**Window cleaning robot: product brief**

**Who and why**
- For households with tall or upper-floor windows, where the outside is dangerous to reach by hand.
- The user sets it on the pane from indoors. It wets, wipes and travels by itself, on single or double glazing.

**Use**
- Holds and climbs on upright wet glass, and stops at frames and at open glass edges.
- Carries and sprays 50 ml of water.
- Wiping surfaces come off without tools for washing.
- Room temperature 0 to 40 °C.

**Size and mass**
- Footprint at most 320 x 160 mm, for narrow panes.
- Stands at most 125 mm off the glass, handle included, to clear shutters.
- At most 1.2 kg dry, so that one hand can place it.

**Power and safety**
- Runs from our 24 V, 5 A adapter through a round cord 5 mm across. Takes 80 W while cleaning.
- If the mains fail, it sounds an alarm and stays on the glass for at least 15 minutes.
- A safety rope of 4 to 5 mm ties to one end of the body. The tie point takes 320 N along the body when the rope catches a fall.

**Volume and cost**
- 50,000 a year.
- Works cost at most 40 euros, without adapter and packaging.

**Who makes it**
- Our own plant moulds plastics and assembles small appliances. Metal parts are bought in.
- Side slides in moulds need a good reason.
- Final assembly is by hand, with screws driven from above or below.

# The design

**What the glass asks for**

At the mass limit, with water, the robot weighs 1.25 kg x 9.81 = 12.3 N. It must press on the glass hard enough for wet cloth to carry that weight and still move. The other cases are a mains failure, a 320 N jerk on the rope, and water near electrics.

**1. Hold on by vacuum**

Magnets need a second unit on the far side and depend on the glazing's thickness. Vacuum works from one side on any pane. I aim for 2,500 Pa. Two round soles with a mean sealing radius of 64 mm give 2 x π x 0.064² x 2,500 = 64 N. Wet friction of 12.3 / 64 = 0.19 then carries the weight.

**2. Let the wiping pads do the walking**

Two belts 20 mm wide would take a quarter of the 160 mm width, wipe nothing and drag a separate cloth. Two turning pads wipe, seal and drive. Driven together, one fast and one slowly, they swing the body about the slow one, so no steering joint is needed.

The pads are about 145 mm across on centres 146 mm apart, which leaves about 1 mm between them. The price is an unwiped corner about 72 x 0.41 = 30 mm deep.

**3. Size the pad drive**

- Each pad carries 32 N. At a wet friction of 0.5 it needs 0.5 x 32 x 0.064 = 1.0 N m, and a little more for the drag of its seal.
- Holding the body level on one pad takes 12.3 x 0.073 = 0.9 N m, just under the 1.0 N m at which that pad slips. But the weight also takes 12.3 N of the pad's 0.5 x 32 = 16 N of grip. With 77% of its grip gone to weight and 90% wanted for torque, it would slip. The other pad therefore turns in the sense in which its drag, up to 1.0 N m, lifts the body: seen from the room, anticlockwise while the right pad is the pivot, and clockwise while the left one is. The margin is thin, so climbing must be tested.
- A brushed 395 motor gives 0.017 N m at 9,700 rpm. Through 150:1 at 55% efficiency that is 1.4 N m at 65 rpm. A current limit sets the peak at 2.3 N m.

The cost aim decides for brushed motors without encoders. A gyro measures the swing, an accelerometer in the same chip shows which way is down, and motor current shows a frame.

**4. Lay the motors down**

An upright gearmotor would fill the space over each pad, where the tank and main board must go. A single worm stage of 150:1 at module 0.8 needs a wheel 120 mm across. I split the ratio into a worm at 36:1 and spur gears at 50:12.

- The worm is brass and its wheel is acetal. Peak thrust is 2.3 / 4.17 / 0.0145 = 38 N. A 623 ball bearing takes it both ways, between a shoulder and a circlip. The motor floats 0.5 mm, so its own bearings are spared the thrust.
- The 7.2° lead angle resists back-driving, and the shorted motor helps to hold.
- The output gear is PA6-GF30. Its peak tooth force is 2.3 / 0.025 = 92 N.
- A stainless shaft runs in two bronze bushes, one in the tray and one in the gear cover. The upper bush's flange takes the shaft's push from the glass, about 10 N. Air pressure on the wheel, outside its seal to the tray, balances the rest of the 32 N.

**5. Keep wet air away from gears and electrics**

Air from the cloths passes through the open wheels and ports in the tray into a central chamber. Each gear train has its own walled case and cover. A felt ring seals wheel to tray.

Each motor loses about 22.3 - 17.3 = 5 W. A 2.5 mm port in each gear case lets the vacuum pull room air in past motor and worm: about 0.7 x 65 m/s x 4.9 mm² = 0.22 l/s. All 5 W would warm that air by 19 K.

**6. Put one fan in the middle, with its motor in the handle**

A fan per pad would double the dearest motor. One impeller of 70 mm at 19,000 rpm has a tip speed of 70 m/s. The 2,500 Pa is 43% of ρu² (1.2 x 70² = 5,900 Pa), a fair demand on a backward-curved wheel with return vanes.

The upright motor reaches to 97 mm above the glass, inside the handle. The handle's side slots are the exhaust, and a duct with a foam gasket keeps damp air out of the body.

**7. Stay up when the mains fail**

A bought 14.8 V, 0.6 Ah pack yields about 8 Wh. At the fan's estimated 22 W, with a little for the electronics, that lasts about 21 minutes. The pads stop and a beeper sounds. A reset of the controller leaves the fan running. A pressure sensor on the main board, joined to the chamber by a hose, reports an edge through falling vacuum.

**8. Catch the fall in the tray**

The rope turns round an upright bar in the tray's end wall, through a channel 6.5 mm wide. The bar is held at floor and roof, with a section of about 24 mm². Shear is 320 / (2 x 24) = 7 MPa. Bending over the 7.2 mm between them is about 320 x 7.2 / 8 / 16 = 18 MPa, under half of what ABS bears. That leaves out the notches at the bar's ends: the model has sharp corners there, which need a radius.

**9. Carry water over one pad**

The welded clear tank holds about 47 ml, and its neck takes the total to about 50. A weighted, limp pickup hose follows the water. A bought diaphragm pump feeds one nozzle midway along the long side, through a drip valve.

**10. Make the pads washable**

A microfibre cloth with an elastic hem stretches over a PP ring. Six clips hold the ring on the wheel, and dogs beside them carry the torque. The clips' barbs are ramped both ways, so a hand can pull the ring off.

**How the pieces are made**

- Tray, shell, handle, covers and wheels: moulded ABS, drafted along one opening line. In this family, slides are spent only on the nozzle seat, rope channel, cord hole and the handle's neck with its exhaust slots. The motor straps on the chamber cover have sides leaning 3.5°, so the mould halves shut on each other without a slide.
- Output gear: moulded, with straight drafted teeth.
- Compound gear: moulded with its pinion, then its helical wheel is hobbed. Moulding both sets of teeth would need a turning core.
- Worm and impeller hub: turned brass. Shaft: turned, milled and ground 303 stainless.
- Wheel hub: pressed and sintered stainless, moulded into the wheel.
- Impeller and shroud: moulded PBT-GF30, welded ultrasonically.
- Fan housing: moulded PC-ABS.
- Motor plate: stamped galvanised steel.
- Filler cap: press-moulded silicone. Gaskets, motor pads, battery pads and exhaust muffler: die-cut foam. Wheel seals: die-cut felt.
- Cleaning rings: moulded PP. Cloths: formed microfibre. Tank and its lid: moulded clear ABS, with one side pin for the outlet.
- Small mouldings: nozzle in ABS, then drilled; button in ABS, then painted; lens in PC; cord grommet in TPE; cord clamp in PA6.
- Pump sleeve: sawn from silicone tube. Boards: soldered FR4.
- Bought: motors, pump, battery, bushes, bearings, pins, hoses, fittings, connectors and screws.

**Leads and hoses**

None crosses a turning joint. Leads from the tank's end run round the fan to keyed plugs on the main board. A clamp inside the shell takes the cord's pull.

**Assembly and service**

1. Press bushes and gear pins into the tray, and cement in the nozzle.
2. Lower each shaft with its gear, then the motor with worm and compound gear in mesh. Grease, and screw on the gear covers with their bushes.
3. Fit the pump and the chamber cover, which also straps down the motors.
4. Build and balance the fan, then screw it down through the cover into the tray.
5. Fit tank, main board and battery.
6. Build the shell with handle, button, lens and cord. Plug in its leads, lower it and drive six screws from below.
7. Add felt rings, wheels and pads.

For service, pull off the pads, unscrew the wheels, which hide four of the shell's screws, and remove all six. The button lead has a loop, so the shell lifts before it is unplugged.

**Check against the brief**

- Footprint: met, about 291 x 145 mm over the cloths, against 320 x 160 mm.
- Height: met, 109.5 mm of 125 mm.
- Mass: I aim for 930 g dry, but the pieces add up to about 1,040 g. Both are under 1.2 kg; to be weighed.
- Holding and climbing: to be tested. They rest on the assumed wet friction, and climbing also on the lift from the turning pad. Below a friction of 12.3 / 32 = 0.38 the pivot pad slips, and a stronger fan is needed.
- Stopping at frames and edges: to be tested.
- Water: carrying 50 ml is met when the tank is filled into the neck; spraying all of it is missed. Some 5 to 14% may stay out of the pickup's reach, and up to about 40% in one slanted pose. The tank must grow to 50 / 0.86 = 58 ml, neck included. Where the further 8 ml go has to be worked out: at the level window the lid already lies close under the shell, a hump in the lid beside the neck would trap air as the tank fills, and a drive motor and the supply leads lie beside the tank. The pickup hose must reach the new walls too. In that slanted pose the pump may draw air, but the water is back within reach once the body swings out of it.
- Washable surfaces: drawn to come off without tools; the pull that frees the six clips has to be worked out and tried by hand.
- 0 to 40 °C: to be tested. I expect up to 75 °C at the motor cradles in a 40 °C room. Creep of the ABS there has to be worked out, and the battery's own temperature too: lithium polymer is commonly charged only up to 45 °C, so its thermistor must stop the charge there.
- 24 V, 80 W: to be tested. Two drives at 22 W and the fan at 22 W leave 14 W for pump, charger and electronics. The 5 mm cord is met: grommet and clamp are drawn for it.
- Mains failure: about 21 minutes by estimate; duration, also with a cold and aged pack, and alarm to be tested.
- Rope, 320 N: about 18 MPa at the bar, notches left out; its corners must be rounded, and the whole tray is to be tested.
- 50,000 a year: shapes suit hard tooling; capacity to be confirmed.
- Our own plant: slides serve only openings that face sideways, and final screws go in from above or below. Who hobs the compound gear is still to be settled.
- 40 euros: not costed; parts, moulding and assembly have to be priced before release. Brushed motors, one fan, no encoders and moulded output gears serve it.

The model that follows doesn't yet have the larger tank, nor the rounded corners at the rope's bar. Both hold up its release: without them the robot sprays too little, and a fall could crack the bar at its notches.

design.py (build123d, millimetres) builds the pieces and their assembly, and ends with product, the parts list, where each made piece names the folder of its shop programs. Part 1 of 3:

FILE: design.py
import functools
import math

from build123d import *

# Twin-disc window cleaning robot. X runs along the body toward the filler cap, the glass is z = 0.
# Mouldings keep the height at which they stand in the robot.

# Mouldings in general
WALL, THIN_WALL, RIB, DRAFT, SHUT_OFF, LEAD_IN = 1.8, 1.6, 1.2, 0.6, 3.5, 1.2
BOSS_D, PILOT_D, PILOT_DEPTH, CLEAR_D, EAR_D = 6, 2.3, 9, 3.3, 8  # for 2.9 thread-forming screws
SMALL_BOSS_D, SMALL_PILOT_D, SMALL_CLEAR_D = 4.8, 1.75, 2.5  # for 2.2 thread-forming screws

# Tray and shell
DISC_X = 73
END_X, BODY_R, SIDE_WALL = 66.5, 68.5, 2.2
FLOOR_Z, SEAM_Z, SEAM_GAP = 19.5, 46, 0.3
FLOOR_TOP = FLOOR_Z + WALL
TRAY_FLAT_R, TRAY_KNEE_R, TRAY_KNEE_Z = 55, 66, 28
LIP_R, LIP_Z, LIP_PLAY, LIP_ROOM = 67.25, 44.3, 0.15, 0.6
SHELL_LEAN, SHELL_BEVEL = 12, 1.4
CROWN_Z, CROWN_R_ALONG, CROWN_R_ACROSS = 82.5, 450, 210
SCOOP_DEPTH, SCOOP_LENGTH = 10, 136
CREASE_Y, CREASE_WIDTH, CREASE_STEP, CREASE_LENGTH = 31.5, 2.8, 2.5, 102
SHELL_SCREWS = [(10, -54), (-10, 54), (116, 22), (116, -22), (-116, 22), (-116, -22)]
TOWER_BORE = 6.6
DRAINS, DRAIN_D, DRAIN_AT = 6, 2.4, (-101, -37)  # at both ends, they let spilt water and the beeper's sound out
MOTOR_VENTS, MOTOR_VENT, MOTOR_VENT_PITCH = 6, (12, 1.5), 4.2  # in the floor under each drive motor
ROPE_X, ROPE_Z, ROPE_WAY, ROPE_WALL = -125, (23.8, 31), 6.5, 2.4  # eye for a safety rope of 4 to 5, at the button's end
ROPE_BAR_WIDTH, ROPE_BAR_FRONT, ROPE_BAR_BACK = 5.6, 4, 1.6

# Handle; rows are height, half length, half width
NECK_ROWS = [(79, 43.6, 23.6), (82, 43.8, 23.8), (85, 44.7, 24.4), (88, 47.6, 26.4), (91, 51.2, 29), (94, 53.9, 31.2), (97, 55.4, 32.4), (100, 56, 33)]
SEAT_Z, (RIM_Z, HANDLE_A, HANDLE_B) = NECK_ROWS[0][0], NECK_ROWS[-1]
HANDLE_FULLNESS = 3.7
LID_Z, LID_EDGE_Z, LID_CROWN_Z, LID_BEVEL = RIM_Z + 0.2, 103, 109.5, 1
LID_LIP_INWARD, LID_LIP_T, LID_LIP_HEIGHT = 1.2, 1, 1.3
VENTS, VENT_PITCH, VENT_WIDTH, VENT_Z, VENT_HEIGHT = 10, 3.25, 1.5, 89.3, 10.5
THROAT = (45.4, 40.6)  # opening for the fan motor and its exhaust
NECK_GATE = (39, 0)  # a hole in the shell clears the mark of the neck's gate
HANDLE_SCREWS = [(x, y) for x in (-36, 36) for y in (-8, 8)]
MUFFLER, MUFFLER_Z = (94, 52, 3), 99

# Fittings in the shell
BUTTON_X, BUTTON_D, BUTTON_PROUD, BUTTON_FLANGE_Z, BUTTON_TRAVEL = -85, 21, 1.3, 69.4, 0.9
BUTTON_BOARD, BUTTON_BOARD_Z, BUTTON_SCREW_Y, BUTTON_STOP_X = (20, 40), 62.4, 16, 4.8
LENS_X, LENS_FLATS, LENS_EYE_D, LENS_PROUD = 103, 11.5, 6, 0.4
LENS_FOOT_Z, LENS_FOOT_T, LENS_SCREW_Y = 60.4, 1.4, 11.5
RECEIVER_BOARD, RECEIVER_BOARD_SHIFT = (19, 31), 3
CORD_Z, CORD_D, CORD_END_X, CORD_HOLE, GROMMET_D, GROMMET_X = 54, 5, 143, 7.2, 9, 136
CLAMP_X, CLAMP_Y, CLAMP_T, CLAMP_GAP = 121.5, 6.5, 2.5, 4.1  # the cord's grip
NOZZLE_Z, NOZZLE_D, NOZZLE_PROUD, NOZZLE_AIM = 41, 7.4, 2.2, 20
NOZZLE_STEM, NOZZLE_FLAT, NOZZLE_SEAT, NOZZLE_BORE, SWIRL, ORIFICE = 5, 1.9, 3.6, 1.2, (3.2, 1.8), 0.5
GLUE_PLAY = 0.1

# Pads
PAD_R, CLOTH_T, HEM_R, ELASTIC_D, NOSE_R, FLANGE_SLOPE = 72.3, 2.5, 59.3, 2.2, 1.6, 22
COLLAR_R, COLLAR_BORE_R, COLLAR_FOOT, COLLAR_TOP = 55, 53.8, 8.8, 18
CLIPS, CLIP_WIDTH, CLIP_ROOT, CLIP_SLIT, CLIP_NOTCH, CLIP_CATCH = 6, 5, 11, 1, (20, 3), 0.5
FLANGE_LINES = 18
CLOTH_STRETCH = 0.2  # the ring is so much larger than the cloth that is drawn over it
LEDGE_R, SOLE_R, SOLE_T, SOLE_TEETH, SOLE_TOOTH = 50.5, 59.2, 1.5, 36, (1.6, 0.8, 0.4)
WHEEL_R, WHEEL_TOP, WHEEL_RIM_Z, WHEEL_FOOT_R, WHEEL_EYE, DOG_RAMP = 53.6, 16.5, 10.5, 52.2, (21, 35.6), 1.8
WHEEL_RIBS, WHEEL_RIB_Z, WHEEL_BOSS_D, WHEEL_BOSS_TOP = 12, 4, 15.8, 18
WHEEL_HUB_D, WHEEL_HUB_LENGTH, WHEEL_HUB_FLUTE = 12.6, 6.8, (3.6, 1.5)
SEAL_RADII, SEAL_T, SEAL_LAND, SEAL_SQUEEZE = (34.3, 38.3), 2.5, 0.8, 0.3

# Disc drive: worm 1 : 36, then spur gears 12 : 50, 150 : 1 in all
WORM_MODULE, WORM_PITCH_D, WORM_WHEEL_TEETH, WORM_LENGTH = 0.8, 6.4, 36, 12  # the module is the normal one
HELIX = math.asin(WORM_MODULE / WORM_PITCH_D)
WORM_LEAD, WORM_WHEEL_D = (k * WORM_MODULE / math.cos(HELIX) for k in (math.pi, WORM_WHEEL_TEETH))
WORM_D, WORM_ROOT_D = WORM_PITCH_D + 2 * WORM_MODULE, WORM_PITCH_D - 2.5 * WORM_MODULE
WORM_SHANK_D, WORM_HUB_LENGTH, WORM_NECK, WORM_ROOT_WIDTH, WORM_BORE, WORM_BORE_DEPTH = 4.3, 9, 7, 0.55, 2.28, 9.7
BEARING_BORE, BEARING_D, BEARING_WIDTH, BEARING_RINGS = 3, 10, 4, (5.2, 5.7)  # 623, which takes the worm's thrust both ways
CIRCLIP_GROOVE, CIRCLIP_D, CIRCLIP_T, JOURNAL_D, JOURNAL_LENGTH = (2.3, 0.65), 6, 0.6, 3.004, 6  # DIN 6799; the journal is a k5 seat
SPUR_MODULE, PINION_TEETH, GEAR_TEETH, PROFILE_SHIFT, PRESSURE_ANGLE, TOOTH_THINNING = 1, 12, 50, 0.35, 20, 0.1
IDLER_ANGLE, IDLER_DISTANCE = -57, SPUR_MODULE * (PINION_TEETH + GEAR_TEETH) / 2
IDLER = (DISC_X + IDLER_DISTANCE * math.cos(math.radians(IDLER_ANGLE)), IDLER_DISTANCE * math.sin(math.radians(IDLER_ANGLE)))
MOTOR_X, MOTOR_Y, MOTOR_Z = 70, IDLER[1] - (WORM_WHEEL_D + WORM_PITCH_D) / 2, 37
WORM_X = IDLER[0] - WORM_LENGTH / 2
BEARING_X = WORM_X + WORM_LENGTH + WORM_NECK
GEAR_Z, GEAR_WIDTH, GEAR_GRIP, PINION_Z, WORM_WHEEL_WIDTH = 24.9, 8.7, 7.5, 24.5, 6
WORM_WHEEL_Z, WORM_WHEEL_TOP = MOTOR_Z - WORM_WHEEL_WIDTH / 2, MOTOR_Z + WORM_WHEEL_WIDTH / 2
PIN_D, PIN_LENGTH, PIN_Z = 5, 24, 20.7
BUSH_BORE, BUSH_D, BUSH_LENGTH, BUSH_FLANGE_D, BUSH_FLANGE_T = 8, 12, 6, 16, 2
LOWER_BUSH_Z, UPPER_BUSH_Z, PRESS, CRUSH = FLOOR_Z + BUSH_LENGTH, 40, 0.08, 0.2
SHAFT_D, SHAFT_FOOT, SHAFT_TOP, SHAFT_SQUARE, SHAFT_SQUARE_TOP = 7.92, 10, 45.4, 6.4, 18.5
SHOULDER_D, SHOULDER_SQUARE, SHOULDER_Z = 12, 9, (27.8, 37.9)
GEAR_HUB_Z = SHOULDER_Z[0], SHOULDER_Z[1] - 0.7  # the marks of its gates stay clear of the upper bush
SHAFT_THREAD, SHAFT_THREAD_DEPTH, SHAFT_HOLE_DEPTH = 3, 7.5, 10
MOTOR_D, MOTOR_LENGTH, MOTOR_CAP, MOTOR_SHAFT_D, MOTOR_SHAFT_LENGTH = 27.7, 47, 5.5, 2.3, 14  # 395 can
MOTOR_BOSS_D, MOTOR_SCREW_X, MOTOR_TAB_X, MOTOR_TAB = 10, 8, 9, 5
PLATE, PLATE_T, MOTOR_FLOAT, WORM_WINDOW = (25, 13.8), 1.5, 0.5, (22, 11)
CRADLES_X, STRAP_X, STRAP_WIDTH, MOTOR_PAD = (31, 62), 38, 7.4, (7, 10, 2)

# Gear cases, each walled off from the wet air's way and shut by its own cover
CASE_R, CASE_IDLER_R, CASE_WALL, COVER_Z = 26.7, 16.3, 1.65, 44
COVER_TOP, COVER_RIB_TOP = COVER_Z + WALL, 48.5
CASE_SCREWS, CASE_LUGS = [(DISC_X, 31), (DISC_X + 31, 0), (84, -53)], (-104, 12, 108)
COOLING_PORT, COOLING_BORE, COOLING_TOP = (78.5, -31), 2.5, 25  # inside the wheel's seal: the vacuum draws air from the vents over motor and worm

# Vacuum chamber, between the two gear cases
CHAMBER_Y, CHAMBER_WALL, CHAMBER_TOP, GASKET_T, GASKET_WIDTH = 22.3, 1.7, 43, 1.5, 3.8
AIR_PORT_RADII, AIR_PORT_Y, AIR_BRIDGE_Y, AIR_BRIDGE = (29, 34), 20.5, 7, 2.4
CORNER_SCREW, STRAP_SCREW, FAN_SCREWS = (54, 31), (STRAP_X, -61.5), [(34, 28), (0, -44.5)]
PORT, PORT_TOP = (-41.5, 14), 53

# Fan
INLET_D, EYE_D, IMPELLER_D, BLADES, BLADE_T, BLADE_SWEEP = 26.9, 26, 70, 9, 1.1, 45
SHROUD_Z, SHROUD_T, BLADE_Z, BACK_Z, BACK_T, IMPELLER_BOSS_D = 47, 1.3, 47.9, 54.5, 1.3, 11
HOUSING_BORE_R, HOUSING_Z, DECK_Z, SPIGOT_TOP, FAN_GASKET_R = 38, 46.8, 61, 48.6, 40.4
VANES, VANE_R, VANE_SWEEP, VANE_Z = 8, 16.5, 28, 56.6
DUCT_R, DUCT_TOP, DUCT_NOTCH, DUCT_GASKET_T = 25, 75.2, (10, 2.6), 3
FAN_MOTOR_D, FAN_MOTOR_LENGTH, FAN_MOTOR_Z, FAN_BOSS_D, FAN_SCREW_X = 36, 34, DECK_Z + WALL, 13, 12.5
FAN_SHAFT_D, FAN_SHAFT_LENGTH = 5, 14
HUB_D, HUB_BORE, HUB_Z, HUB_LENGTH, HUB_GROOVE = 8, 5.02, FAN_MOTOR_Z - FAN_SHAFT_LENGTH, 7, (7, 2)

# Spray
FILLER, FILLER_D, FILLER_BORE, FILLER_ANGLE = (63.5, 27.5), 23.6, 20.4, 30
CAP_D, CAP_T, CAP_Z, CAP_TILT, CAP_TAB, CAP_TAIL, CAP_PLUG = 29, 2.4, 80.2, 6, (23, 15), (19, 7), 5
TETHER_R, TETHER_D, CAP_RIM = 17, 3, (1.6, 0.4)
CAP_SQUEEZE, CAP_VENT, TETHER_SLACK = 0.8, 0.4, 6.5
TETHER_HEAD, PULL_TAIL = (4, 2.5), (2, 3.5)  # diameter and length
WINDOW_LENGTH, WINDOW_WIDTH, WINDOW_Z = 33, 9, (75.8, 68.1)
TANK, TANK_AT, TANK_CORNER, TANK_WALL, TANK_Z, TANK_LID_Z = (52, 77), (69, 10.5), 6, 1.3, 48.7, 63  # 50 ml
TANK_SCREWS, OUTLET_Z = [(37.5, -24), (38.5, 35.5)], 55
PUMP_X, PUMP_Y, PUMP_Z, PUMP_HEAD, PUMP_MOTOR, PUMP_PORT_Y = 40, 45.5, 34, (17, 14), (15.5, 22), 4
SLEEVE_D, SLEEVE_BORE, SLEEVE_X, SLEEVE_LENGTH, PUMP_CRADLES_X = 18.5, 15.2, 55, 14, (57, 67)
HOSE, BARB_D, BARB_CREST, BARB_BORE, BARB_LENGTH = (4.5, 2.5), 3, 3.4, 1.4, 6
PICKUP_HOSE, PICKUP_CUFF, PICKUP, PICKUP_WEIGHT = (2, 1), 2.3, (70, -7), (9, 12)
BARB, FINE_BARB, FINE_BORE = (BARB_D, BARB_CREST, HOSE[1]), (1.5, 1.8, 1.2), 0.8  # shank, crest and tip; the fine one takes the pickup hose
OUTLET_COLLAR, OUTLET_SHANK, VALVE, VALVE_X = (7, 1.5), (4.5, 2), (8, 8), 19  # diameter and length

# Electrics
BOARD_T, BOARD_CORNER, WIRE_HOLE = 1.6, 2, 1
MAIN_BOARD, MAIN_BOARD_X, MAIN_BOARD_Z = (64, 70), -76.5, 51
CHAMBER_POSTS, CASE_POSTS, MAIN_BOARD_HOLE = [(-49, 23), (-49, -23)], [(99, 19), (99, -19)], 2.8
MAIN_BOARD_SCREWS = CHAMBER_POSTS + [(-x, -y) for x, y in CASE_POSTS]
SENSOR_AT, SENSOR_BODY, SENSOR_HEIGHT = (-55, PORT[1]), (7, 3.5), 9.5
BATTERY, BATTERY_AT, BATTERY_PAD, BATTERY_ROOM = (46, 23, 31), (-43, -49.5), (36, 14, 2), 1.5
BATTERY_Z = FLOOR_TOP + BATTERY_PAD[2]
SWITCH_BODY, SWITCH_HEIGHT, SWITCH_PLUNGER_D = (6.2, 2.6), 4.1, 3  # its soft actuator is held 0.2 down, and clicks 0.5 further on
# JST series: pitch, length beyond the end pins, front, back, socket height, mated height, hole in the board
JST = {"XH": (2.5, 2.45, 2.35, 3.4, 7, 9.8, 1), "PH": (2, 1.95, 1.7, 2.8, 6, 8, 0.75)}
SOCKETS = {  # series, ways, x, y, angle
    "battery": ("XH", 5, -57, -30, 0), "supply": ("XH", 4, -72, -30, 0), "motor A": ("XH", 2, -84, -30, 0), "fan": ("XH", 6, -49.5, -8, 90),
    "pump": ("PH", 2, -57, 30.5, 180), "receiver": ("PH", 4, -66.5, 30.5, 180), "button": ("PH", 3, -77, 30.5, 180), "motor B": ("XH", 2, -86.5, 30, 180)}

UP, DOWN = (Align.CENTER, Align.CENTER, Align.MIN), (Align.CENTER, Align.CENTER, Align.MAX)
SIDES = [Location(), Rot(0, 0, 180)]  # the two drives are alike, turned half round


# ---------------------------------------------------------------- shapes that several pieces use

def lean(height, angle=DRAFT):
    return abs(height) * math.tan(math.radians(angle))


def both(points):
    """The points of one drive, and those of the other."""
    return [(s * x, s * y) for s in (1, -1) for x, y in points]


def tilted(z, angle):
    """A plane through the axis at z that falls toward +X by the angle."""
    return Plane(Pos(0, 0, z) * Rot(0, angle, 0))


def rod(at, z0, z1, d):
    return Solid.make_cylinder(d / 2, abs(z1 - z0), Plane((*at, min(z0, z1))))


def post(at, root, tip, d):
    """A drafted boss or core pin, d across at its tip."""
    return Solid.make_cone(d / 2 + lean(tip - root), d / 2, abs(tip - root), Plane((*at, root), z_dir=(0, 0, tip - root)))


def pilot(at, mouth, floor, d=PILOT_D):
    """A drafted hole for a thread-forming screw, d across half way along the screw's grip."""
    return post(at, mouth, floor, d + 2 * lean(PILOT_DEPTH / 2) - 2 * lean(floor - mouth))


def rib(a, b, root, tip, t=RIB):
    """A drafted rib from a to b, t thick at its tip."""
    way, middle = Vector(b) - Vector(a), (Vector(a) + Vector(b)) / 2
    ends = [Wire.make_rect(way.length + 2 * g, t + 2 * g, Plane((middle.X, middle.Y, z), x_dir=way, z_dir=(0, 0, 1))) for z, g in ((root, lean(tip - root)), (tip, 0))]
    return Solid.make_loft(ends, ruled=True)


def drafted(outline, root, tip, angle=DRAFT):
    """The outline, standing at root and narrowing toward tip."""
    face = outline.faces()[0].moved(Pos(0, 0, root))
    return Solid.extrude_taper(face if face.normal_at().Z * (tip - root) > 0 else -face, (0, 0, tip - root), angle)


def lathed(points):
    """A solid of revolution about Z from its section, as (radius, height)."""
    return Solid.revolve(Face(Wire.make_polygon([(r, 0, z) for r, z in points])), 360, Axis.Z)


def seat(at, mouth, floor, d):
    """A drafted bore for a bush or pin, d across at its floor, with a lead-in at its mouth."""
    lead_in, r = math.copysign(LEAD_IN, floor - mouth), d / 2 + lean(floor - mouth)
    return lathed([(0, mouth), (r + lean(LEAD_IN, 20), mouth), (r, mouth + lead_in), (d / 2, floor), (0, floor)]).moved(Pos(*at))


def crush_seat(at, mouth, floor, d, count=6):
    """A press seat with crush ribs, which yield as the bush or pin goes in."""
    with BuildSketch(Plane((*at, floor))) as ribs:
        RegularPolygon((d - CRUSH) / 2, count, major_radius=False)
    return (post(at, mouth, floor, d) & Solid.extrude(ribs.sketch.face(), (0, 0, mouth - floor))).solid() + seat(at, mouth, floor, d - CRUSH - 0.2)


def barb(root, way, size=BARB):
    """A spigot for a hose, along Z from root, with one barb; its bore is left to the piece."""
    shank, crest, tip = size
    steps = (0, 0), (shank, 0), (shank, BARB_LENGTH - 2.5), (crest, BARB_LENGTH - 2.5), (tip, BARB_LENGTH), (0, BARB_LENGTH)
    return lathed([(d / 2, root + way * z) for d, z in steps])


def along_x(x0, x1, y, z, d):
    return Solid.make_cylinder(d / 2, x1 - x0, Plane((x0, y, z), z_dir=(1, 0, 0)))


def squared(d, flats):
    """The section of a shaft with four flats."""
    with BuildSketch() as section:
        Circle(d / 2)
        Rectangle(flats, flats, mode=Mode.INTERSECT)
    return section.sketch


def flatted(d, flat):
    """The section of a shaft with one flat, so far from its axis on +X."""
    with BuildSketch() as section:
        Circle(d / 2)
        with Locations((flat + d, 0)):
            Rectangle(2 * d, 2 * d, mode=Mode.SUBTRACT)
    return section.sketch


def rounded(size, radius, at=(0, 0)):
    with BuildSketch() as outline:
        with Locations(at):
            RectangleRounded(size[0], size[1], radius)
    return outline.sketch


def stadium(length, width):
    with BuildSketch() as outline:
        SlotOverall(length, width)
    return outline.sketch


def hull(section):
    """The body with round ends that a half section, drawn as (radius, height), sweeps out."""
    half = Plane.YZ * section
    side = Solid.extrude(half.moved(Pos(-END_X)), (2 * END_X, 0, 0))
    end = Solid.revolve(half, -180, Axis.Z).moved(Pos(END_X))
    return side.fuse(end, side.rotate(Axis.Z, 180), end.rotate(Axis.Z, 180)).clean()


def under(height, drop, reach, steps, stations):
    """All that lies more than drop under a sculpted top: a loft through spline sections, with knots at the stations on both sides."""
    ys = [-y for y in stations[::-1]] + [0] + stations
    knots = [ys[0]] * 3 + ys + [ys[-1]] * 3
    poles = [sum(knots[k + 1:k + 4]) / 3 for k in range(len(ys) + 2)]
    sections = []
    for x in (reach * k / steps for k in range(-steps, steps + 1)):
        top = Edge.make_bspline([(x, y, height(x, y) - drop) for y in poles], knots, 3)
        sections.append(Wire([top, *Wire.make_polygon([top @ 1, (x, ys[-1], 0), (x, ys[0], 0), top @ 0], close=False).edges()]))
    return Solid.make_loft(sections)


def squircle(z, a, b):
    """The handle's outline, between an ellipse and a rectangle."""
    turns = [2 * math.pi * k / 32 for k in range(32)]
    reach = [(abs(math.cos(t)) ** HANDLE_FULLNESS + abs(math.sin(t)) ** HANDLE_FULLNESS) ** (-1 / HANDLE_FULLNESS) for t in turns]
    return Wire([Edge.make_spline([(a * r * math.cos(t), b * r * math.sin(t), z) for r, t in zip(reach, turns)], periodic=True, parameters=list(range(33)))])


def handle_prism(z0, z1, a, b):
    """A drafted prism of the handle's outline, a by b at z0 and narrowing toward z1."""
    return Solid.make_loft([squircle(z0, a, b), squircle(z1, a - lean(z1 - z0, 1), b - lean(z1 - z0, 1))], ruled=True)


# ---------------------------------------------------------------- the skin

@functools.cache
def tray_hull(inset=0.0):
    with BuildLine() as line:
        floor = Line((0, FLOOR_Z + inset), (TRAY_FLAT_R, FLOOR_Z + inset))
        knee = TangentArc(floor @ 1, (TRAY_KNEE_R - inset, TRAY_KNEE_Z + inset / 4), tangent=(1, 0))
        side = RadiusArc(knee @ 1, (BODY_R - inset * SIDE_WALL / WALL, SEAM_Z), -75)
        Polyline(side @ 1, (0, SEAM_Z), floor @ 0)
    return hull(Face(line.wire()))


def dome_z(x, y):
    """Height of the shell's top: a crown, less a scooped shoulder outside each crease."""
    fade = lambda length: max(1 - (x / length) ** 2, 0) ** 2
    out = max(abs(y) - CREASE_Y, 0)
    step = CREASE_STEP * fade(CREASE_LENGTH)
    shoulder = (SCOOP_DEPTH * fade(SCOOP_LENGTH) - step) * (out / (BODY_R - CREASE_WIDTH - CREASE_Y)) ** 1.7
    return CROWN_Z - x * x / (2 * CROWN_R_ALONG) - y * y / (2 * CROWN_R_ACROSS) - step * min(out / CREASE_WIDTH, 1) - shoulder


def on_dome(x, proud):
    """The plane that touches the crown at x, raised by proud."""
    return tilted(dome_z(x, 0) + proud, math.degrees(math.atan(x / CROWN_R_ALONG)))


@functools.cache
def shell_hull(inset=0.0):
    r, foot = BODY_R - inset * SIDE_WALL / WALL, SEAM_Z + SEAM_GAP - 2 * inset
    knee, top = SEAM_Z + 2, CROWN_Z + 3
    side = hull(Face(Wire.make_polygon([(0, foot), (r, foot), (r - 0.1, knee), (r - 0.1 - lean(top - knee, SHELL_LEAN), top), (0, top)])))
    crease = [CREASE_Y + k * CREASE_WIDTH / 4 for k in range(-2, 7)]
    body = (side & under(dome_z, inset, 140, 10, [7, 14, 21, 27, *crease, 39, 46, 53, 60, 66, 72])).solid()
    return body if inset else body.chamfer(SHELL_BEVEL, None, body.faces().sort_by(Axis.Z)[-1].edges())


@functools.cache
def neck_hull(inset=0.0):
    rows = []
    for k, (z, a, b) in enumerate(NECK_ROWS):
        below, above = NECK_ROWS[max(k - 1, 0)], NECK_ROWS[min(k + 1, len(NECK_ROWS) - 1)]
        inward = [inset * math.hypot(1, (above[i] - below[i]) / (above[0] - below[0])) for i in (1, 2)]
        rows.append(squircle(z, a - inward[0], b - inward[1]))
    body = Solid.make_loft(rows)
    return body.split(Plane.XY.offset(SEAT_Z + inset)) if inset else body


def lid_z(x, y):
    """Height of the handle's top, which falls to a level rim."""
    u, v = (x / HANDLE_A) ** 2, (y / HANDLE_B) ** 2
    return LID_CROWN_Z - (LID_CROWN_Z - LID_EDGE_Z) * (u + v - 0.85 * u * v)


def lid_hull(foot, inward, drop):
    side = handle_prism(foot, LID_CROWN_Z + 1, HANDLE_A - inward, HANDLE_B - inward)
    return (side & under(lid_z, drop, 60, 4, [6, 12, 18, 24, 30, 36])).solid()


def chamber_outline(grow):
    """The middle of the vacuum chamber's wall, moved outward by grow; the gear cases' walls are its ends."""
    r = CASE_R + CASE_WALL - 0.7
    with BuildSketch() as outline:
        Rectangle(2 * (DISC_X - math.sqrt(r * r - CHAMBER_Y * CHAMBER_Y) + 1 + grow), 2 * (CHAMBER_Y + grow))
        with Locations(*both([(DISC_X, 0)])):
            Circle(r - grow, mode=Mode.SUBTRACT)
    return outline.sketch


def filler_outline(grow):
    """The tank's neck and its level window, seen from above."""
    with BuildSketch() as outline:
        Circle(FILLER_D / 2 + grow)
        with Locations((WINDOW_LENGTH / 2, 0)):
            SlotOverall(WINDOW_LENGTH + 2 * grow, WINDOW_WIDTH + 2 * grow)
    return outline.sketch


FILLER_PLACE = Pos(*FILLER) * Rot(0, 0, FILLER_ANGLE)
TETHER = tuple((FILLER_PLACE * Pos(-TETHER_R, 0)).position)[:2]
CAP_PLANE = tilted(CAP_Z, CAP_TILT)
NOZZLE_PLANE = Plane((0, BODY_R, NOZZLE_Z), x_dir=(0, 0, 1), z_dir=(0, 1, 0))
CLAMP_SCREWS, CLAMP_Z = [(CLAMP_X, -CLAMP_Y), (CLAMP_X, CLAMP_Y)], CORD_Z - CLAMP_GAP / 2
CHAMBER_SCREWS, ALL_FAN_SCREWS = both([CORNER_SCREW, STRAP_SCREW]), both(FAN_SCREWS)
TRAY_BOSSES = both(CASE_SCREWS) + CHAMBER_SCREWS + ALL_FAN_SCREWS
CORED_BOSSES = [(x, y) for x, y in TRAY_BOSSES if abs(y) < TRAY_FLAT_R and abs(math.hypot(abs(x) - DISC_X, y) - sum(SEAL_RADII) / 2) > 4]  # clear of the wheels' seals
MOTOR_WALL_X = MOTOR_X + PLATE_T + MOTOR_FLOAT
ROPE_R = ROPE_BAR_WIDTH / 2 + ROPE_WAY


def rope_way():
    """The roofed channel that turns the safety rope round its bar, less what lies behind the bar."""
    (floor, roof), reach = ROPE_Z, 40
    with BuildPart() as way:
        with BuildSketch(Plane.XY.offset(floor - 1)):
            Circle(ROPE_R)
            Polygon((0, ROPE_R), (-reach, ROPE_R + lean(reach, 1)), (-reach, -ROPE_R - lean(reach, 1)), (0, -ROPE_R), align=None)
            Ellipse(ROPE_BAR_FRONT, ROPE_BAR_WIDTH / 2, mode=Mode.SUBTRACT)
            Rectangle(2 * ROPE_R, ROPE_BAR_WIDTH, align=(Align.MIN, Align.CENTER), mode=Mode.SUBTRACT)
        extrude(amount=roof - floor + 2)
        split(bisect_by=tilted(floor, -DRAFT))
        split(bisect_by=tilted(roof, DRAFT), keep=Keep.BOTTOM)
    return way.part.moved(Pos(ROPE_X, 0))


def rope_window():
    """The channel behind the bar, which is open through the floor."""
    back_r = (ROPE_BAR_BACK ** 2 + (ROPE_BAR_WIDTH / 2) ** 2) / (2 * ROPE_BAR_BACK)
    finger = rib((ROPE_X, 0), (ROPE_X + ROPE_R, 0), FLOOR_Z - 1, ROPE_Z[1], ROPE_BAR_WIDTH + 0.1)
    return finger - post((ROPE_X + ROPE_BAR_BACK - back_r, 0), ROPE_Z[1], FLOOR_Z - 1, 2 * back_r)


def rope_block(wall):
    return drafted(Pos(ROPE_X + ROPE_R + wall - 20, 0) * stadium(40, 2 * (ROPE_R + wall)), FLOOR_Z - 1, ROPE_Z[1] + wall)


def nozzle_pin():
    """The nozzle's seat in the tray's wall, with a flat that aims the jet."""
    return Solid.extrude(NOZZLE_PLANE.offset(-NOZZLE_SEAT) * flatted(NOZZLE_STEM + GLUE_PLAY, NOZZLE_FLAT + GLUE_PLAY / 2).face(), (0, 60, 0))


def gear_case(grow, root, tip):
    """The room round one gear train, grown by so much at the tip; the worm's bay runs out to the tray's side."""
    ends = MOTOR_WALL_X + CASE_WALL - grow, BEARING_X - CASE_WALL + 0.1 + grow
    bay = rib(*[(x, IDLER[1] - 25) for x in ends], root, tip, 50)
    return [post((DISC_X, 0), root, tip, 2 * (CASE_R + grow)), post(IDLER, root, tip, 2 * (CASE_IDLER_R + grow)), bay]


def cradle(x0, x1, d):
    """Room for something round on the worm's axis to come down into, with a lead-in."""
    mouth = [Wire.make_rect(x1 - x0 + 2 * g, d + 2 * g, Plane(((x0 + x1) / 2, MOTOR_Y, z))) for z, g in ((MOTOR_Z, 0), (COVER_Z - LEAD_IN, 0.06), (COVER_Z, 0.3))]
    return [along_x(x0, x1, MOTOR_Y, MOTOR_Z, d), Solid.make_loft(mouth, ruled=True)]


def drive_seats():
    """What the tray has in and beside one gear case: bearing bosses, the cooling port's collar, the seat of the worm's bearing, and rests for the motor's plate."""
    root, end = FLOOR_Z + 0.5, BEARING_X + BEARING_WIDTH
    seats = [post((DISC_X, 0), root, LOWER_BUSH_Z, BUSH_FLANGE_D), post(IDLER, root, PINION_Z - 0.1, PIN_D + 2 * WALL)]
    seats.append(post(COOLING_PORT, root, COOLING_TOP, COOLING_BORE + 2 * RIB))  # keeps grease out of the port
    seats += [rib((MOTOR_X + MOTOR_FLOAT, MOTOR_Y + y), (MOTOR_WALL_X + 1, MOTOR_Y + y), root, MOTOR_Z - PLATE[1] / 2 - 0.1, 1.5) for y in (-10, 10)]
    seats.append(rib((end + 0.65, MOTOR_Y + BEARING_D / 2 + 1.4), (end + 0.65, -BODY_R), root, COVER_Z, 1.5))
    for y, top in ((-BEARING_D / 2 - 0.65, COVER_Z), (0, MOTOR_Z - 3), (BEARING_D / 2 + 0.65, COVER_Z)):
        seats.append(rib((BEARING_X - 0.8, MOTOR_Y + y), (end + 0.8, MOTOR_Y + y), root, top, 1.5))
    return seats


def air_ports():
    """They lie inside the wheel's seal, and outside the gear case."""
    with BuildSketch() as ports:
        with Locations((DISC_X, 0)):
            Circle(AIR_PORT_RADII[1])
            Circle(AIR_PORT_RADII[0], mode=Mode.SUBTRACT)
        Rectangle(2 * DISC_X, 2 * AIR_PORT_Y, mode=Mode.INTERSECT)
        with GridLocations(1, 2 * AIR_BRIDGE_Y, 1, 2):
            Rectangle(2 * DISC_X, AIR_BRIDGE, mode=Mode.SUBTRACT)
        fillet(ports.vertices(), 1)
    return ports.sketch


def make_tray():
    root, (x, y) = FLOOR_Z + 0.5, BATTERY_AT
    can, sleeve = along_x(0, MOTOR_X, MOTOR_Y, MOTOR_Z, MOTOR_D + 0.1), along_x(0, 100, PUMP_Y, PUMP_Z, SLEEVE_D - 0.5)
    with BuildPart() as walls:
        for side in SIDES:
            add([shape.moved(side) for shape in gear_case(CASE_WALL, root, COVER_Z)])
            add(rib((-DISC_X, CHAMBER_Y), (DISC_X, CHAMBER_Y), root, CHAMBER_TOP, CHAMBER_WALL).moved(side))
            add([(rib((at, MOTOR_Y - 15.5), (at, -CHAMBER_Y), root, MOTOR_Z - 4, 1.4) - can).moved(side) for at in CRADLES_X])
        for side in SIDES:
            add([shape.moved(side) for shape in gear_case(0, COVER_Z, root)], mode=Mode.SUBTRACT)
        add(drafted(chamber_outline(GASKET_WIDTH / 2 + 0.4), COVER_Z, CHAMBER_TOP), mode=Mode.SUBTRACT)
    with BuildPart() as inside:
        add(walls.part)
        for side in SIDES:
            add([shape.moved(side) for shape in drive_seats()])
            window = rib((MOTOR_X + 1, MOTOR_Y), (MOTOR_WALL_X + 3, MOTOR_Y), COVER_Z, MOTOR_Z - WORM_WINDOW[1] / 2, WORM_WINDOW[0])
            bearing = cradle(BEARING_X - 0.05, BEARING_X + BEARING_WIDTH + 0.05, BEARING_D) + cradle(BEARING_X - 3, BEARING_X + BEARING_WIDTH + 3, BEARING_D - 2)
            add([shape.moved(side) for shape in (window, *bearing)], mode=Mode.SUBTRACT)
        add([post(at, root, COVER_Z, BOSS_D) for at in TRAY_BOSSES] + [post(at, root, SEAM_Z, TOWER_BORE + 2 * THIN_WALL) for at in SHELL_SCREWS])
        braces = [(at, (at[0], math.copysign(CHAMBER_Y, at[1]))) for at in both([CORNER_SCREW, *FAN_SCREWS])]
        braces += [(at, (at[0], math.copysign(BODY_R, at[1]))) for at in both([STRAP_SCREW, CASE_SCREWS[-1]])]
        add([rib(*ends, root, CHAMBER_TOP - 4) for ends in braces])
        add(rope_block(ROPE_WALL))
        add([rib((at, PUMP_Y - 8.5), (at, PUMP_Y + 8.5), root, PUMP_Z - 4, 1.4) - sleeve for at in PUMP_CRADLES_X])
        length, width = (size / 2 + BATTERY_ROOM for size in BATTERY[:2])
        for s, wall in ((1, -CORNER_SCREW[1] + 1), (-1, -BODY_R)):  # the battery lies between foam pads, with room to swell
            add(rib((x + s * (length + RIB / 2), y - 6), (x + s * (length + RIB / 2), y + 6), root, BATTERY_Z + 10))
            add([rib((-at, y + s * width), (-at, wall), root, BATTERY_Z + 17) for at, _ in (CORNER_SCREW, FAN_SCREWS[0])])
        add(tray_hull(WALL / 2), mode=Mode.INTERSECT)
    with BuildPart() as tray:
        add(tray_hull())
        add(tray_hull(WALL), mode=Mode.SUBTRACT)
        add(inside.part)
        with BuildSketch(Plane.XY.offset(LIP_Z - LIP_ROOM)):
            SlotCenterToCenter(2 * END_X, 2 * (LIP_R + LIP_PLAY))
            SlotCenterToCenter(2 * END_X, 2 * (BODY_R - SIDE_WALL - 0.4), mode=Mode.SUBTRACT)
        extrude(amount=5, mode=Mode.SUBTRACT)
        holes = [rope_way(), rope_window(), nozzle_pin()]
        for at in SHELL_SCREWS:
            holes += [post(at, FLOOR_Z - 1, SEAM_Z - WALL, TOWER_BORE), rod(at, SEAM_Z - 3, SEAM_Z, CLEAR_D)]
        holes += [pilot(at, COVER_Z, COVER_Z - PILOT_DEPTH if at in CORED_BOSSES else FLOOR_TOP + 6) for at in TRAY_BOSSES]
        holes += [post(at, FLOOR_Z - 1, COVER_Z - PILOT_DEPTH - 1.5, CLEAR_D) for at in CORED_BOSSES]
        holes += [crush_seat(at, LOWER_BUSH_Z, FLOOR_Z, BUSH_D) for at in both([(DISC_X, 0)])]
        holes += [crush_seat(at, PINION_Z - 0.1, PIN_Z, PIN_D, 3) for at in both([IDLER])]
        holes += [post(at, COOLING_TOP, FLOOR_Z, COOLING_BORE) for at in both([COOLING_PORT])]
        add(holes, mode=Mode.SUBTRACT)
        with BuildSketch(Plane.XY.offset(FLOOR_Z)):
            for side in SIDES:
                add(side * air_ports())
            with Locations(*both([DRAIN_AT])), PolarLocations(1.6 * DRAIN_D, DRAINS):
                Circle(DRAIN_D / 2)
            with Locations(*both([(sum(CRADLES_X) / 2, MOTOR_Y)])), GridLocations(MOTOR_VENT_PITCH, 1, MOTOR_VENTS, 1):
                SlotOverall(*MOTOR_VENT, rotation=90)
        extrude(amount=WALL, mode=Mode.SUBTRACT)
    return tray.part


def cord_pin():
    return along_x(END_X + BODY_R - 8, END_X + BODY_R + 60, 0, CORD_Z, CORD_HOLE)


def lens_outline(grow):
    with BuildSketch() as outline:
        RegularPolygon(LENS_FLATS / 2 + grow, 6, major_radius=False, rotation=30)
    return outline.sketch


def make_shell():
    root, (_, foot_a, foot_b) = CROWN_Z + 1, NECK_ROWS[0]
    button_screws = [(BUTTON_X, s * BUTTON_SCREW_Y) for s in (-1, 1)]
    lens_screws = [(LENS_X, s * LENS_SCREW_Y) for s in (-1, 1)]
    with BuildPart() as inside:
        add(handle_prism(root, SEAT_Z - WALL, foot_a + 2.2, foot_b + 2.2))
        for x, y in SHELL_SCREWS:
            outward = (x, math.copysign(BODY_R, y)) if abs(x) < END_X else (math.copysign(END_X + BODY_R, x), y * 1.4)
            add([post((x, y), root, SEAM_Z, BOSS_D), rib((x, y), outward, root, SEAM_Z + 5, 1)])
        add(post((BUTTON_X, 0), root, BUTTON_FLANGE_Z, BUTTON_D + 3))
        add([post(at, root, BUTTON_BOARD_Z + BOARD_T, SMALL_BOSS_D) for at in button_screws])
        add([rib((BUTTON_X, s * (BUTTON_D / 2 + 0.5)), (BUTTON_X, s * BUTTON_SCREW_Y), root, z) for s, z in ((1, BUTTON_FLANGE_Z - 3), (-1, BUTTON_FLANGE_Z + 0.5))])  # the lower rib keys the button
        add([post(at, root, LENS_FOOT_Z + LENS_FOOT_T, SMALL_BOSS_D) for at in lens_screws])
        add([post(at, root, CLAMP_Z, BOSS_D) for at in CLAMP_SCREWS] + [rib(*CLAMP_SCREWS, root, CLAMP_Z + CLAMP_GAP)])  # the cord is pinched against the rib
        x, y = BATTERY_AT
        add(rib((x - 12, y - 3), (x + 12, y - 3), root, BATTERY_Z + BATTERY[2] + 0.7 * BATTERY_PAD[2]))  # holds the battery down
        add(drafted(FILLER_PLACE * filler_outline(0.4 + RIB + 0.2), root, TANK_LID_Z + TANK_WALL + GASKET_T - 0.5))  # a skirt on the filler's gasket keeps spills out, and holds the tank down
        add(shell_hull(WALL / 2), mode=Mode.INTERSECT)
    with BuildPart() as shell:
        add(shell_hull())
        with BuildSketch(Plane.XY.offset(LIP_Z)):
            SlotCenterToCenter(2 * END_X, 2 * LIP_R)
        extrude(amount=SEAM_Z + 1 - LIP_Z)
        add(shell_hull(WALL), mode=Mode.SUBTRACT)
        add(inside.part)
        add(handle_prism(root, SEAT_Z, foot_a + 0.45, foot_b + 0.45), mode=Mode.SUBTRACT)
        extrude(Pos(0, 0, SEAT_Z) * stadium(*THROAT), -WALL, mode=Mode.SUBTRACT)
        holes = [cord_pin(), post((BUTTON_X, 0), BUTTON_FLANGE_Z, root, BUTTON_D + 0.15), rod(TETHER, SEAT_Z - 6, root, TETHER_D)]
        holes += [drafted(FILLER_PLACE * filler_outline(0.4), TANK_LID_Z, root), drafted(Pos(LENS_X, 0) * lens_outline(0.25), LENS_FOOT_Z + 5, SEAT_Z)]
        holes += [rod(at, SEAT_Z - WALL, SEAT_Z, CLEAR_D) for at in HANDLE_SCREWS] + [rod(NECK_GATE, SEAT_Z - WALL, SEAT_Z, 4.5)]
        holes += [pilot(at, z, dome_z(*at) - WALL) for screws, z in ((SHELL_SCREWS, SEAM_Z), (CLAMP_SCREWS, CLAMP_Z)) for at in screws]
        holes += [pilot(at, z, dome_z(*at) - 1.5, SMALL_PILOT_D) for screws, z in ((button_screws, BUTTON_BOARD_Z + BOARD_T), (lens_screws, LENS_FOOT_Z + LENS_FOOT_T)) for at in screws]
        add(holes, mode=Mode.SUBTRACT)
    return shell.part


def vents(side):
    """The exhaust slots on one side of the neck."""
    with BuildPart() as slots:
        with BuildSketch(Plane.XZ.offset(-side * (THROAT[1] / 2 + 0.3))):
            with Locations((0, VENT_Z)), GridLocations(VENT_PITCH, 1, VENTS, 1):
                SlotOverall(VENT_HEIGHT, VENT_WIDTH, rotation=90)
        extrude(amount=-side * 20)
    return slots.part


def lid_rebate(play):
    return handle_prism(LID_Z + 0.5, RIM_Z - LID_LIP_HEIGHT - play, HANDLE_A - LID_LIP_INWARD + play, HANDLE_B - LID_LIP_INWARD + play)


def make_neck():
    with BuildPart() as neck:
        add(neck_hull())
        add([neck_hull(WALL), lid_rebate(LIP_PLAY)], mode=Mode.SUBTRACT)
        extrude(Pos(0, 0, SEAT_Z) * stadium(*THROAT), WALL, mode=Mode.SUBTRACT)
        add([rod(at, SEAT_Z, SEAT_Z + WALL, CLEAR_D) for at in HANDLE_SCREWS], mode=Mode.SUBTRACT)
        add([vents(1), vents(-1)], mode=Mode.SUBTRACT)
    return neck.part


def make_lid():
    with BuildPart() as bosses:
        add([post(at, LID_CROWN_Z, SEAT_Z + WALL, BOSS_D - 0.4) for at in HANDLE_SCREWS])
        add(lid_hull(SEAT_Z, 1, WALL / 2), mode=Mode.INTERSECT)
    with BuildPart() as lid:
        add(lid_hull(LID_Z, 0, 0))
        chamfer(lid.faces().sort_by(Axis.Z)[-1].edges(), LID_BEVEL)
        add(lid_rebate(0))
        add(lid_hull(RIM_Z - LID_LIP_HEIGHT - 1, LID_LIP_INWARD + LID_LIP_T, WALL), mode=Mode.SUBTRACT)
        add(bosses.part)
        add([pilot(at, SEAT_Z + WALL, lid_z(*at) - WALL) for at in HANDLE_SCREWS], mode=Mode.SUBTRACT)
    return lid.part


def make_muffler():
    with BuildPart() as muffler:
        with BuildSketch():
            RectangleRounded(*MUFFLER[:2], 18)
            with Locations(*HANDLE_SCREWS):
                Circle(BOSS_D / 2 - 0.3, mode=Mode.SUBTRACT)
        extrude(amount=MUFFLER[2])
    return muffler.part


def make_button():
    top, foot = on_dome(BUTTON_X, BUTTON_PROUD), BUTTON_BOARD_Z + BOARD_T + BUTTON_TRAVEL
    flange_z, skin = BUTTON_FLANGE_Z - RIB, 1.5
    with BuildPart() as hollow:
        add(post((0, 0), flange_z, CROWN_Z, BUTTON_D - 2 * skin - 0.2))
        split(bisect_by=top.offset(-skin - 0.3), keep=Keep.BOTTOM)
    with BuildPart() as legs:  # the stem presses the switch; the stops stand close beside it, so that a press at the rim clicks too
        add(post((0, 0), CROWN_Z, BUTTON_BOARD_Z + BOARD_T + SWITCH_HEIGHT, 2.4))
        add([rib((x, -2), (x, 2), CROWN_Z, foot) for x in (-BUTTON_STOP_X, BUTTON_STOP_X)])
        split(bisect_by=top.offset(-skin), keep=Keep.BOTTOM)
    with BuildPart() as button:
        add(post((0, 0), flange_z, CROWN_Z, BUTTON_D - 0.3))
        split(bisect_by=top, keep=Keep.BOTTOM)
        chamfer(button.faces().sort_by(Axis.Z)[-1].edges(), 0.8)
        with BuildSketch(top):
            Circle(BUTTON_D / 2 - 3)
        extrude(amount=-0.3, taper=45, mode=Mode.SUBTRACT)
        with BuildSketch(Plane.XY.offset(flange_z)):
            Circle(BUTTON_D / 2 + 1.4)
            with Locations((0, BUTTON_D / 2 + 2)):
                Rectangle(RIB + 0.6, 4, mode=Mode.SUBTRACT)
        extrude(amount=RIB)
        add(hollow.part, mode=Mode.SUBTRACT)
        add(legs.part)
    return button.part


def make_lens():
    top, skin = on_dome(LENS_X, LENS_PROUD), 1.3
    with BuildPart() as hollow:
        add(drafted(lens_outline(-skin), LENS_FOOT_Z, SEAT_Z))
        split(bisect_by=top.offset(-skin), keep=Keep.BOTTOM)
    with BuildPart() as lens:
        add(drafted(lens_outline(0.1), LENS_FOOT_Z, SEAT_Z))
        split(bisect_by=top, keep=Keep.BOTTOM)
        with BuildSketch(top):
            Circle(LENS_EYE_D / 2)
        extrude(amount=0.9, taper=50)
        with BuildSketch(Plane.XY.offset(LENS_FOOT_Z)):  # ears under the board's screws
            SlotCenterToCenter(2 * LENS_SCREW_Y, 6, rotation=90)
            with GridLocations(1, 2 * LENS_SCREW_Y, 1, 2):
                Circle(SMALL_CLEAR_D / 2, mode=Mode.SUBTRACT)
        extrude(amount=LENS_FOOT_T)
        add(hollow.part, mode=Mode.SUBTRACT)
    return lens.part


WALL_X = END_X + BODY_R - 0.1 - lean(CORD_Z - SEAM_Z - 2, SHELL_LEAN)  # the shell's outside, where the cord leaves


def make_grommet():
    """Along Z from the shell's outside; its groove leans as the wall does."""
    collar, barb = GROMMET_X - WALL_X, -SIDE_WALL - 4.5
    with BuildPart() as groove:
        with BuildSketch(tilted(0, -SHELL_LEAN)):
            Circle(GROMMET_D)
        extrude(amount=-SIDE_WALL * math.cos(math.radians(SHELL_LEAN)))
        add(rod((0, 0), barb, collar, CORD_HOLE), mode=Mode.SUBTRACT)
    with BuildPart() as grommet:
        r = GROMMET_D / 2
        add(lathed([(CORD_D / 2, barb), (CORD_HOLE / 2 - 0.3, barb), (r - 0.4, -SIDE_WALL - 1.6), (r - 0.4, -SIDE_WALL / 2), (r, -SIDE_WALL / 2), (r, collar - 0.9),
                    (r - 0.9, collar), (CORD_D / 2, collar)]))
        add(groove.part, mode=Mode.SUBTRACT)
    return grommet.part


def make_cord_clamp():
    with BuildPart() as clamp:
        extrude(Rot(0, 0, 90) * stadium(2 * CLAMP_Y + BOSS_D + 0.6, BOSS_D + 0.6), CLAMP_T, taper=DRAFT)
        with GridLocations(1, 2 * CLAMP_Y, 1, 2):
            Cylinder(CLEAR_D / 2, CLAMP_T, align=UP, mode=Mode.SUBTRACT)
    return clamp.part


NOZZLE_FACE, NOZZLE_TAIL = tilted(NOZZLE_PROUD, -NOZZLE_AIM), -NOZZLE_SEAT - BARB_LENGTH


def moulded_nozzle():
    """Along Z from the tray's outside; its face leans toward the glass."""
    with BuildPart() as nozzle:
        add(post((0, 0), 0, 2 * NOZZLE_PROUD, NOZZLE_D))
        split(bisect_by=NOZZLE_FACE, keep=Keep.BOTTOM)
        fillet(nozzle.faces().sort_by(Axis.Z)[-1].edges(), 0.4)
        extrude(flatted(NOZZLE_STEM, NOZZLE_FLAT), -NOZZLE_SEAT)
        chamfer(nozzle.faces().sort_by(Axis.Z)[0].edges(), 0.3)
        add(barb(-NOZZLE_SEAT, -1))
    return nozzle.part


def make_nozzle():
    d, depth = SWIRL
    with BuildPart() as nozzle:
        add(moulded_nozzle())
        add(rod((0, 0), NOZZLE_TAIL, 0, NOZZLE_BORE), mode=Mode.SUBTRACT)
        add(lathed([(0, 1), (d / 2, 1), (d / 2, -depth), (0, -depth - lean(d / 2, 31))]).moved(NOZZLE_FACE.location), mode=Mode.SUBTRACT)  # drilled seat of the swirl insert
    return nozzle.part


# ---------------------------------------------------------------- the pads

NOSE = Vector(PAD_R - CLOTH_T - NOSE_R, CLOTH_T + NOSE_R)


def flange_z(r, above=0.0):
    """Height of the ring's conical flange at a radius, or of a face so far above it."""
    slope = math.radians(FLANGE_SLOPE)
    return NOSE.Y + (NOSE_R + above) / math.cos(slope) + (NOSE.X - r) * math.tan(slope)


def nose(above):
    """Three points round the ring's rim, from its sole to its flange."""
    return [NOSE + Vector(NOSE_R + above, 0).rotate(Axis.Z, a) for a in (-90, 0, 90 - FLANGE_SLOPE)]


def make_cloth():
    hem_top = flange_z(HEM_R + CLOTH_T, CLOTH_T)
    with BuildPart() as cloth:
        with BuildSketch(Plane.XZ):
            with BuildLine():
                outer, inner = ThreePointArc(*nose(CLOTH_T)), ThreePointArc(*nose(0))
                Polyline(outer @ 0, (0, 0), (0, CLOTH_T), inner @ 0)
                Polyline(outer @ 1, (HEM_R + CLOTH_T, hem_top), (HEM_R, hem_top), (HEM_R, flange_z(HEM_R)), inner @ 1)
            make_face()
        revolve()
    return cloth.part


def make_hem_elastic():
    """Sewn into the cloth's hem, it draws the cloth over the ring's rim."""
    r = HEM_R - ELASTIC_D / 2 + 0.2
    with BuildPart() as elastic:
        with Locations((0, 0, flange_z(r, ELASTIC_D / 2))):
            Torus(r, ELASTIC_D / 2)
    return elastic.part

def make_ring():
    barb_r, sole_top, step_r, lip_r = WHEEL_R - CLIP_CATCH, CLOTH_T + SOLE_T, SOLE_R + THIN_WALL, NOSE.X - 0.3
    with BuildPart() as clip:  # its barb is ramped both ways: it strips out of the mould, and a hand pulls the ring off for washing
        with BuildSketch(Plane.XZ):
            Polygon((COLLAR_BORE_R - 0.05, WHEEL_RIM_Z), (COLLAR_R, WHEEL_RIM_Z), (COLLAR_R - 0.1, COLLAR_TOP), (COLLAR_BORE_R, COLLAR_TOP),
                    (barb_r, WHEEL_TOP + 0.65), (barb_r, WHEEL_TOP + 0.55), (COLLAR_BORE_R, WHEEL_TOP - 0.15), align=None)
        revolve()
        add(rib((LEDGE_R, 0), (COLLAR_R + 1, 0), COLLAR_FOOT, COLLAR_TOP, CLIP_WIDTH - 0.15), mode=Mode.INTERSECT)
    with BuildPart() as notch:
        add([rib((LEDGE_R, 0), (COLLAR_R + 2, 0), COLLAR_TOP, z, width) for z, width in ((CLIP_ROOT, CLIP_WIDTH + 2 * CLIP_SLIT), (COLLAR_TOP - CLIP_NOTCH[1], CLIP_NOTCH[0]))])
    with BuildPart() as line:
        with BuildSketch(Plane.XZ):
            Polygon(*[(r, flange_z(r, up)) for r, up in ((COLLAR_R + 0.3, -0.25), (HEM_R, -0.25), (HEM_R, 0.5), (COLLAR_R + 0.3, 0.5))], align=None)
        extrude(amount=0.4, both=True)
    with BuildPart() as gusset:  # they back the sole, and carry the cloth over the trough above it
        add(rib((step_r - 0.5, 0), (NOSE.X, 0), sole_top - 0.5, COLLAR_FOOT + 1, 0.9))
        split(bisect_by=Plane((step_r, 0, flange_z(step_r, -0.1)), z_dir=tilted(0, FLANGE_SLOPE).z_dir), keep=Keep.BOTTOM)
    with BuildPart() as ring:
        with BuildSketch(Plane.XZ):
            with BuildLine():
                rim = ThreePointArc(*[at + Vector(CLOTH_STRETCH, 0) for at in nose(0)])
                Polyline(rim @ 1, (lip_r, flange_z(lip_r)), (lip_r - 0.1, sole_top), (step_r + 0.1, sole_top), (step_r, flange_z(step_r)),
                         (COLLAR_R, flange_z(COLLAR_R)), (COLLAR_R - 0.1, COLLAR_TOP), (COLLAR_BORE_R + 0.05, COLLAR_TOP), (COLLAR_BORE_R - 0.05, WHEEL_RIM_Z),
                         (LEDGE_R, WHEEL_RIM_Z), (LEDGE_R, COLLAR_FOOT),  # the wheel's rim seals on this ledge, and pushes on it
                         (COLLAR_R + 1, COLLAR_FOOT), (SOLE_R - 0.1, flange_z(SOLE_R, -THIN_WALL)), (SOLE_R, CLOTH_T + 0.4), (SOLE_R + 0.4, CLOTH_T), rim @ 0)  # the flat sole wipes and seals
            make_face()
        revolve()
        with PolarLocations(0, CLIPS):
            add(notch.part, mode=Mode.SUBTRACT)
            add(clip.part)
        with PolarLocations(0, SOLE_TEETH):
            add(gusset.part)
        with Locations((0, 0, CLOTH_T)), PolarLocations(NOSE.X - SOLE_TOOTH[0], SOLE_TEETH):  # teeth take the cloth round
            Box(*SOLE_TOOTH, align=DOWN)
        with PolarLocations(0, FLANGE_LINES, 180 / FLANGE_LINES):
            add(line.part, mode=Mode.SUBTRACT)
    return ring.part


def wheel_hub_outline():
    d, depth = WHEEL_HUB_FLUTE
    with BuildSketch() as outline:
        Circle(WHEEL_HUB_D / 2)
        with PolarLocations((WHEEL_HUB_D + d) / 2 - depth, 4):
            Circle(d / 2, mode=Mode.SUBTRACT)
        fillet(outline.vertices(), 0.4)
    return outline.sketch


def wheel_socket():
    return squared(SHAFT_D + 0.15, SHAFT_SQUARE + 0.1)


def make_wheel_hub():
    """Takes the shaft's square; the wheel is moulded round it and into its flutes."""
    with BuildPart() as hub:
        with BuildSketch():
            add(wheel_hub_outline())
            add(wheel_socket(), mode=Mode.SUBTRACT)
        extrude(amount=WHEEL_HUB_LENGTH)
    return hub.part


def solid_wheel():  # all but its dogs
    (web_r, eye_r), under_z, land_z, foot = WHEEL_EYE, WHEEL_TOP - THIN_WALL, FLOOR_Z - SEAL_T + SEAL_SQUEEZE, LEDGE_R + 0.2
    land, dog_z = eye_r + SEAL_LAND, COLLAR_TOP - CLIP_NOTCH[1] + 0.3
    near, far = CLIP_WIDTH / 2 + 0.5, CLIP_NOTCH[0] / 2 - 0.3
    with BuildPart() as spoke:
        add(rib((WHEEL_BOSS_D / 2 - 1, 0), (WHEEL_FOOT_R - 0.5, 0), WHEEL_TOP, WHEEL_RIB_Z, 1.1))
        split(bisect_by=Plane((LEDGE_R - 0.5, 0, WHEEL_RIM_Z), z_dir=(-1, 0, 1.3)))
    with BuildPart() as dogs:  # in the notch on both sides of a clip, they turn the ring; their ramps find the notch
        with BuildSketch(Plane.YZ):
            Polygon((near, COLLAR_TOP), (near, WHEEL_TOP), (near + DOG_RAMP, dog_z), (far - DOG_RAMP, dog_z), (far, WHEEL_TOP), (far, COLLAR_TOP), align=None)
            mirror(about=Plane.YZ)
        extrude(amount=COLLAR_R)
        add(Pos(0, 0, dog_z) * flat_ring((WHEEL_R - WALL, COLLAR_R - 0.1), CLIP_NOTCH[1]), mode=Mode.INTERSECT)
    with BuildPart() as wheel:
        add(lathed([(eye_r, land_z), (land, land_z), (land + 0.1, WHEEL_TOP), (WHEEL_R, WHEEL_TOP), (WHEEL_R - 0.05, WHEEL_TOP - 0.8),
                    (WHEEL_R - CLIP_CATCH - 0.1, WHEEL_TOP - 2), (WHEEL_FOOT_R, WHEEL_RIM_Z),  # the tapered rim leads the ring on, and its clips grip only once the dogs are in
                    (foot + 0.1, WHEEL_RIM_Z), (foot, under_z), (eye_r, under_z)]))
        add([rod((0, 0), under_z, WHEEL_TOP, 2 * web_r)] + [post((0, 0), WHEEL_TOP, z, WHEEL_BOSS_D) for z in (WHEEL_RIB_Z, WHEEL_BOSS_TOP)])
        with PolarLocations(0, WHEEL_RIBS, 180 / WHEEL_RIBS):
            add(spoke.part)
        with PolarLocations(0, CLIPS):
            add(dogs.part)
        mouth = lathed([(0, WHEEL_BOSS_TOP), (SHAFT_D / 2 + 1, WHEEL_BOSS_TOP), (SHAFT_D / 2 + 0.2, SHAFT_FOOT + WHEEL_HUB_LENGTH), (0, SHAFT_FOOT + WHEEL_HUB_LENGTH)])
        add([mouth, post((0, 0), WHEEL_RIB_Z, SHAFT_FOOT - WALL, WHEEL_HUB_D - 1), rod((0, 0), WHEEL_RIB_Z, SHAFT_FOOT, 3.4)], mode=Mode.SUBTRACT)
    return wheel.part


def make_wheel():
    with BuildPart() as wheel:
        add(solid_wheel())
        extrude(Pos(0, 0, SHAFT_FOOT) * wheel_hub_outline(), WHEEL_HUB_LENGTH, mode=Mode.SUBTRACT)
    return wheel.part


def flat_ring(radii, thickness):
    with BuildPart() as ring:
        with BuildSketch():
            Circle(radii[1])
            Circle(radii[0], mode=Mode.SUBTRACT)
        extrude(amount=thickness)
    return ring.part


def make_wheel_seal():
    return flat_ring(SEAL_RADII, SEAL_T)


# ---------------------------------------------------------------- the drives

def teeth(module, count, first=0.0, shift=0.0, helix=0.0, grow=0.0):
    """An involute gear's outline, with a tooth at the angle first, moved outward by grow; module and shift are the normal ones."""
    pitch_r, pressure = module * count / 2 / math.cos(helix), math.atan(math.tan(math.radians(PRESSURE_ANGLE)) / math.cos(helix))
    base, root, tip = pitch_r * math.cos(pressure), pitch_r + (shift - 1.25) * module + grow, pitch_r + (shift + 1) * module + grow
    thickness = math.pi * pitch_r / count + 2 * shift * module * math.tan(pressure) + 2 * grow / math.cos(pressure) - TOOTH_THINNING
    involute = lambda a: math.tan(a) - a
    half = lambda r: math.degrees(thickness / (2 * pitch_r) + involute(pressure) - involute(math.acos(min(base / r, 1))))
    start, edges = max(base, root), []
    for k in range(count):
        at = lambda r, side, k=k: Vector(r, 0).rotate(Axis.Z, first + 360 * k / count + side * half(r))
        for side in (-1, 1):
            edges.append(Edge.make_three_point_arc(at(start, side), at((start + tip) / 2, side), at(tip, side)))
            if start > root:
                edges.append(Edge.make_line(at(root, side), at(start, side)))
        edges += [Edge.make_line(at(tip, -1), at(tip, 1)), Edge.make_line(at(root, 1), at(root, -1, k + 1))]
    return Face(Wire(edges))


def spur(count, root, tip, first, shift):
    """Drafted teeth. Pinion and gear narrow opposite ways, so that they bear over their whole width."""
    ends = ((root, lean(tip - root) / 2), (tip, -lean(tip - root) / 2))
    return Solid.make_loft([teeth(SPUR_MODULE, count, first, shift, grow=grow).outer_wire().moved(Pos(0, 0, z)) for z, grow in ends], ruled=True)
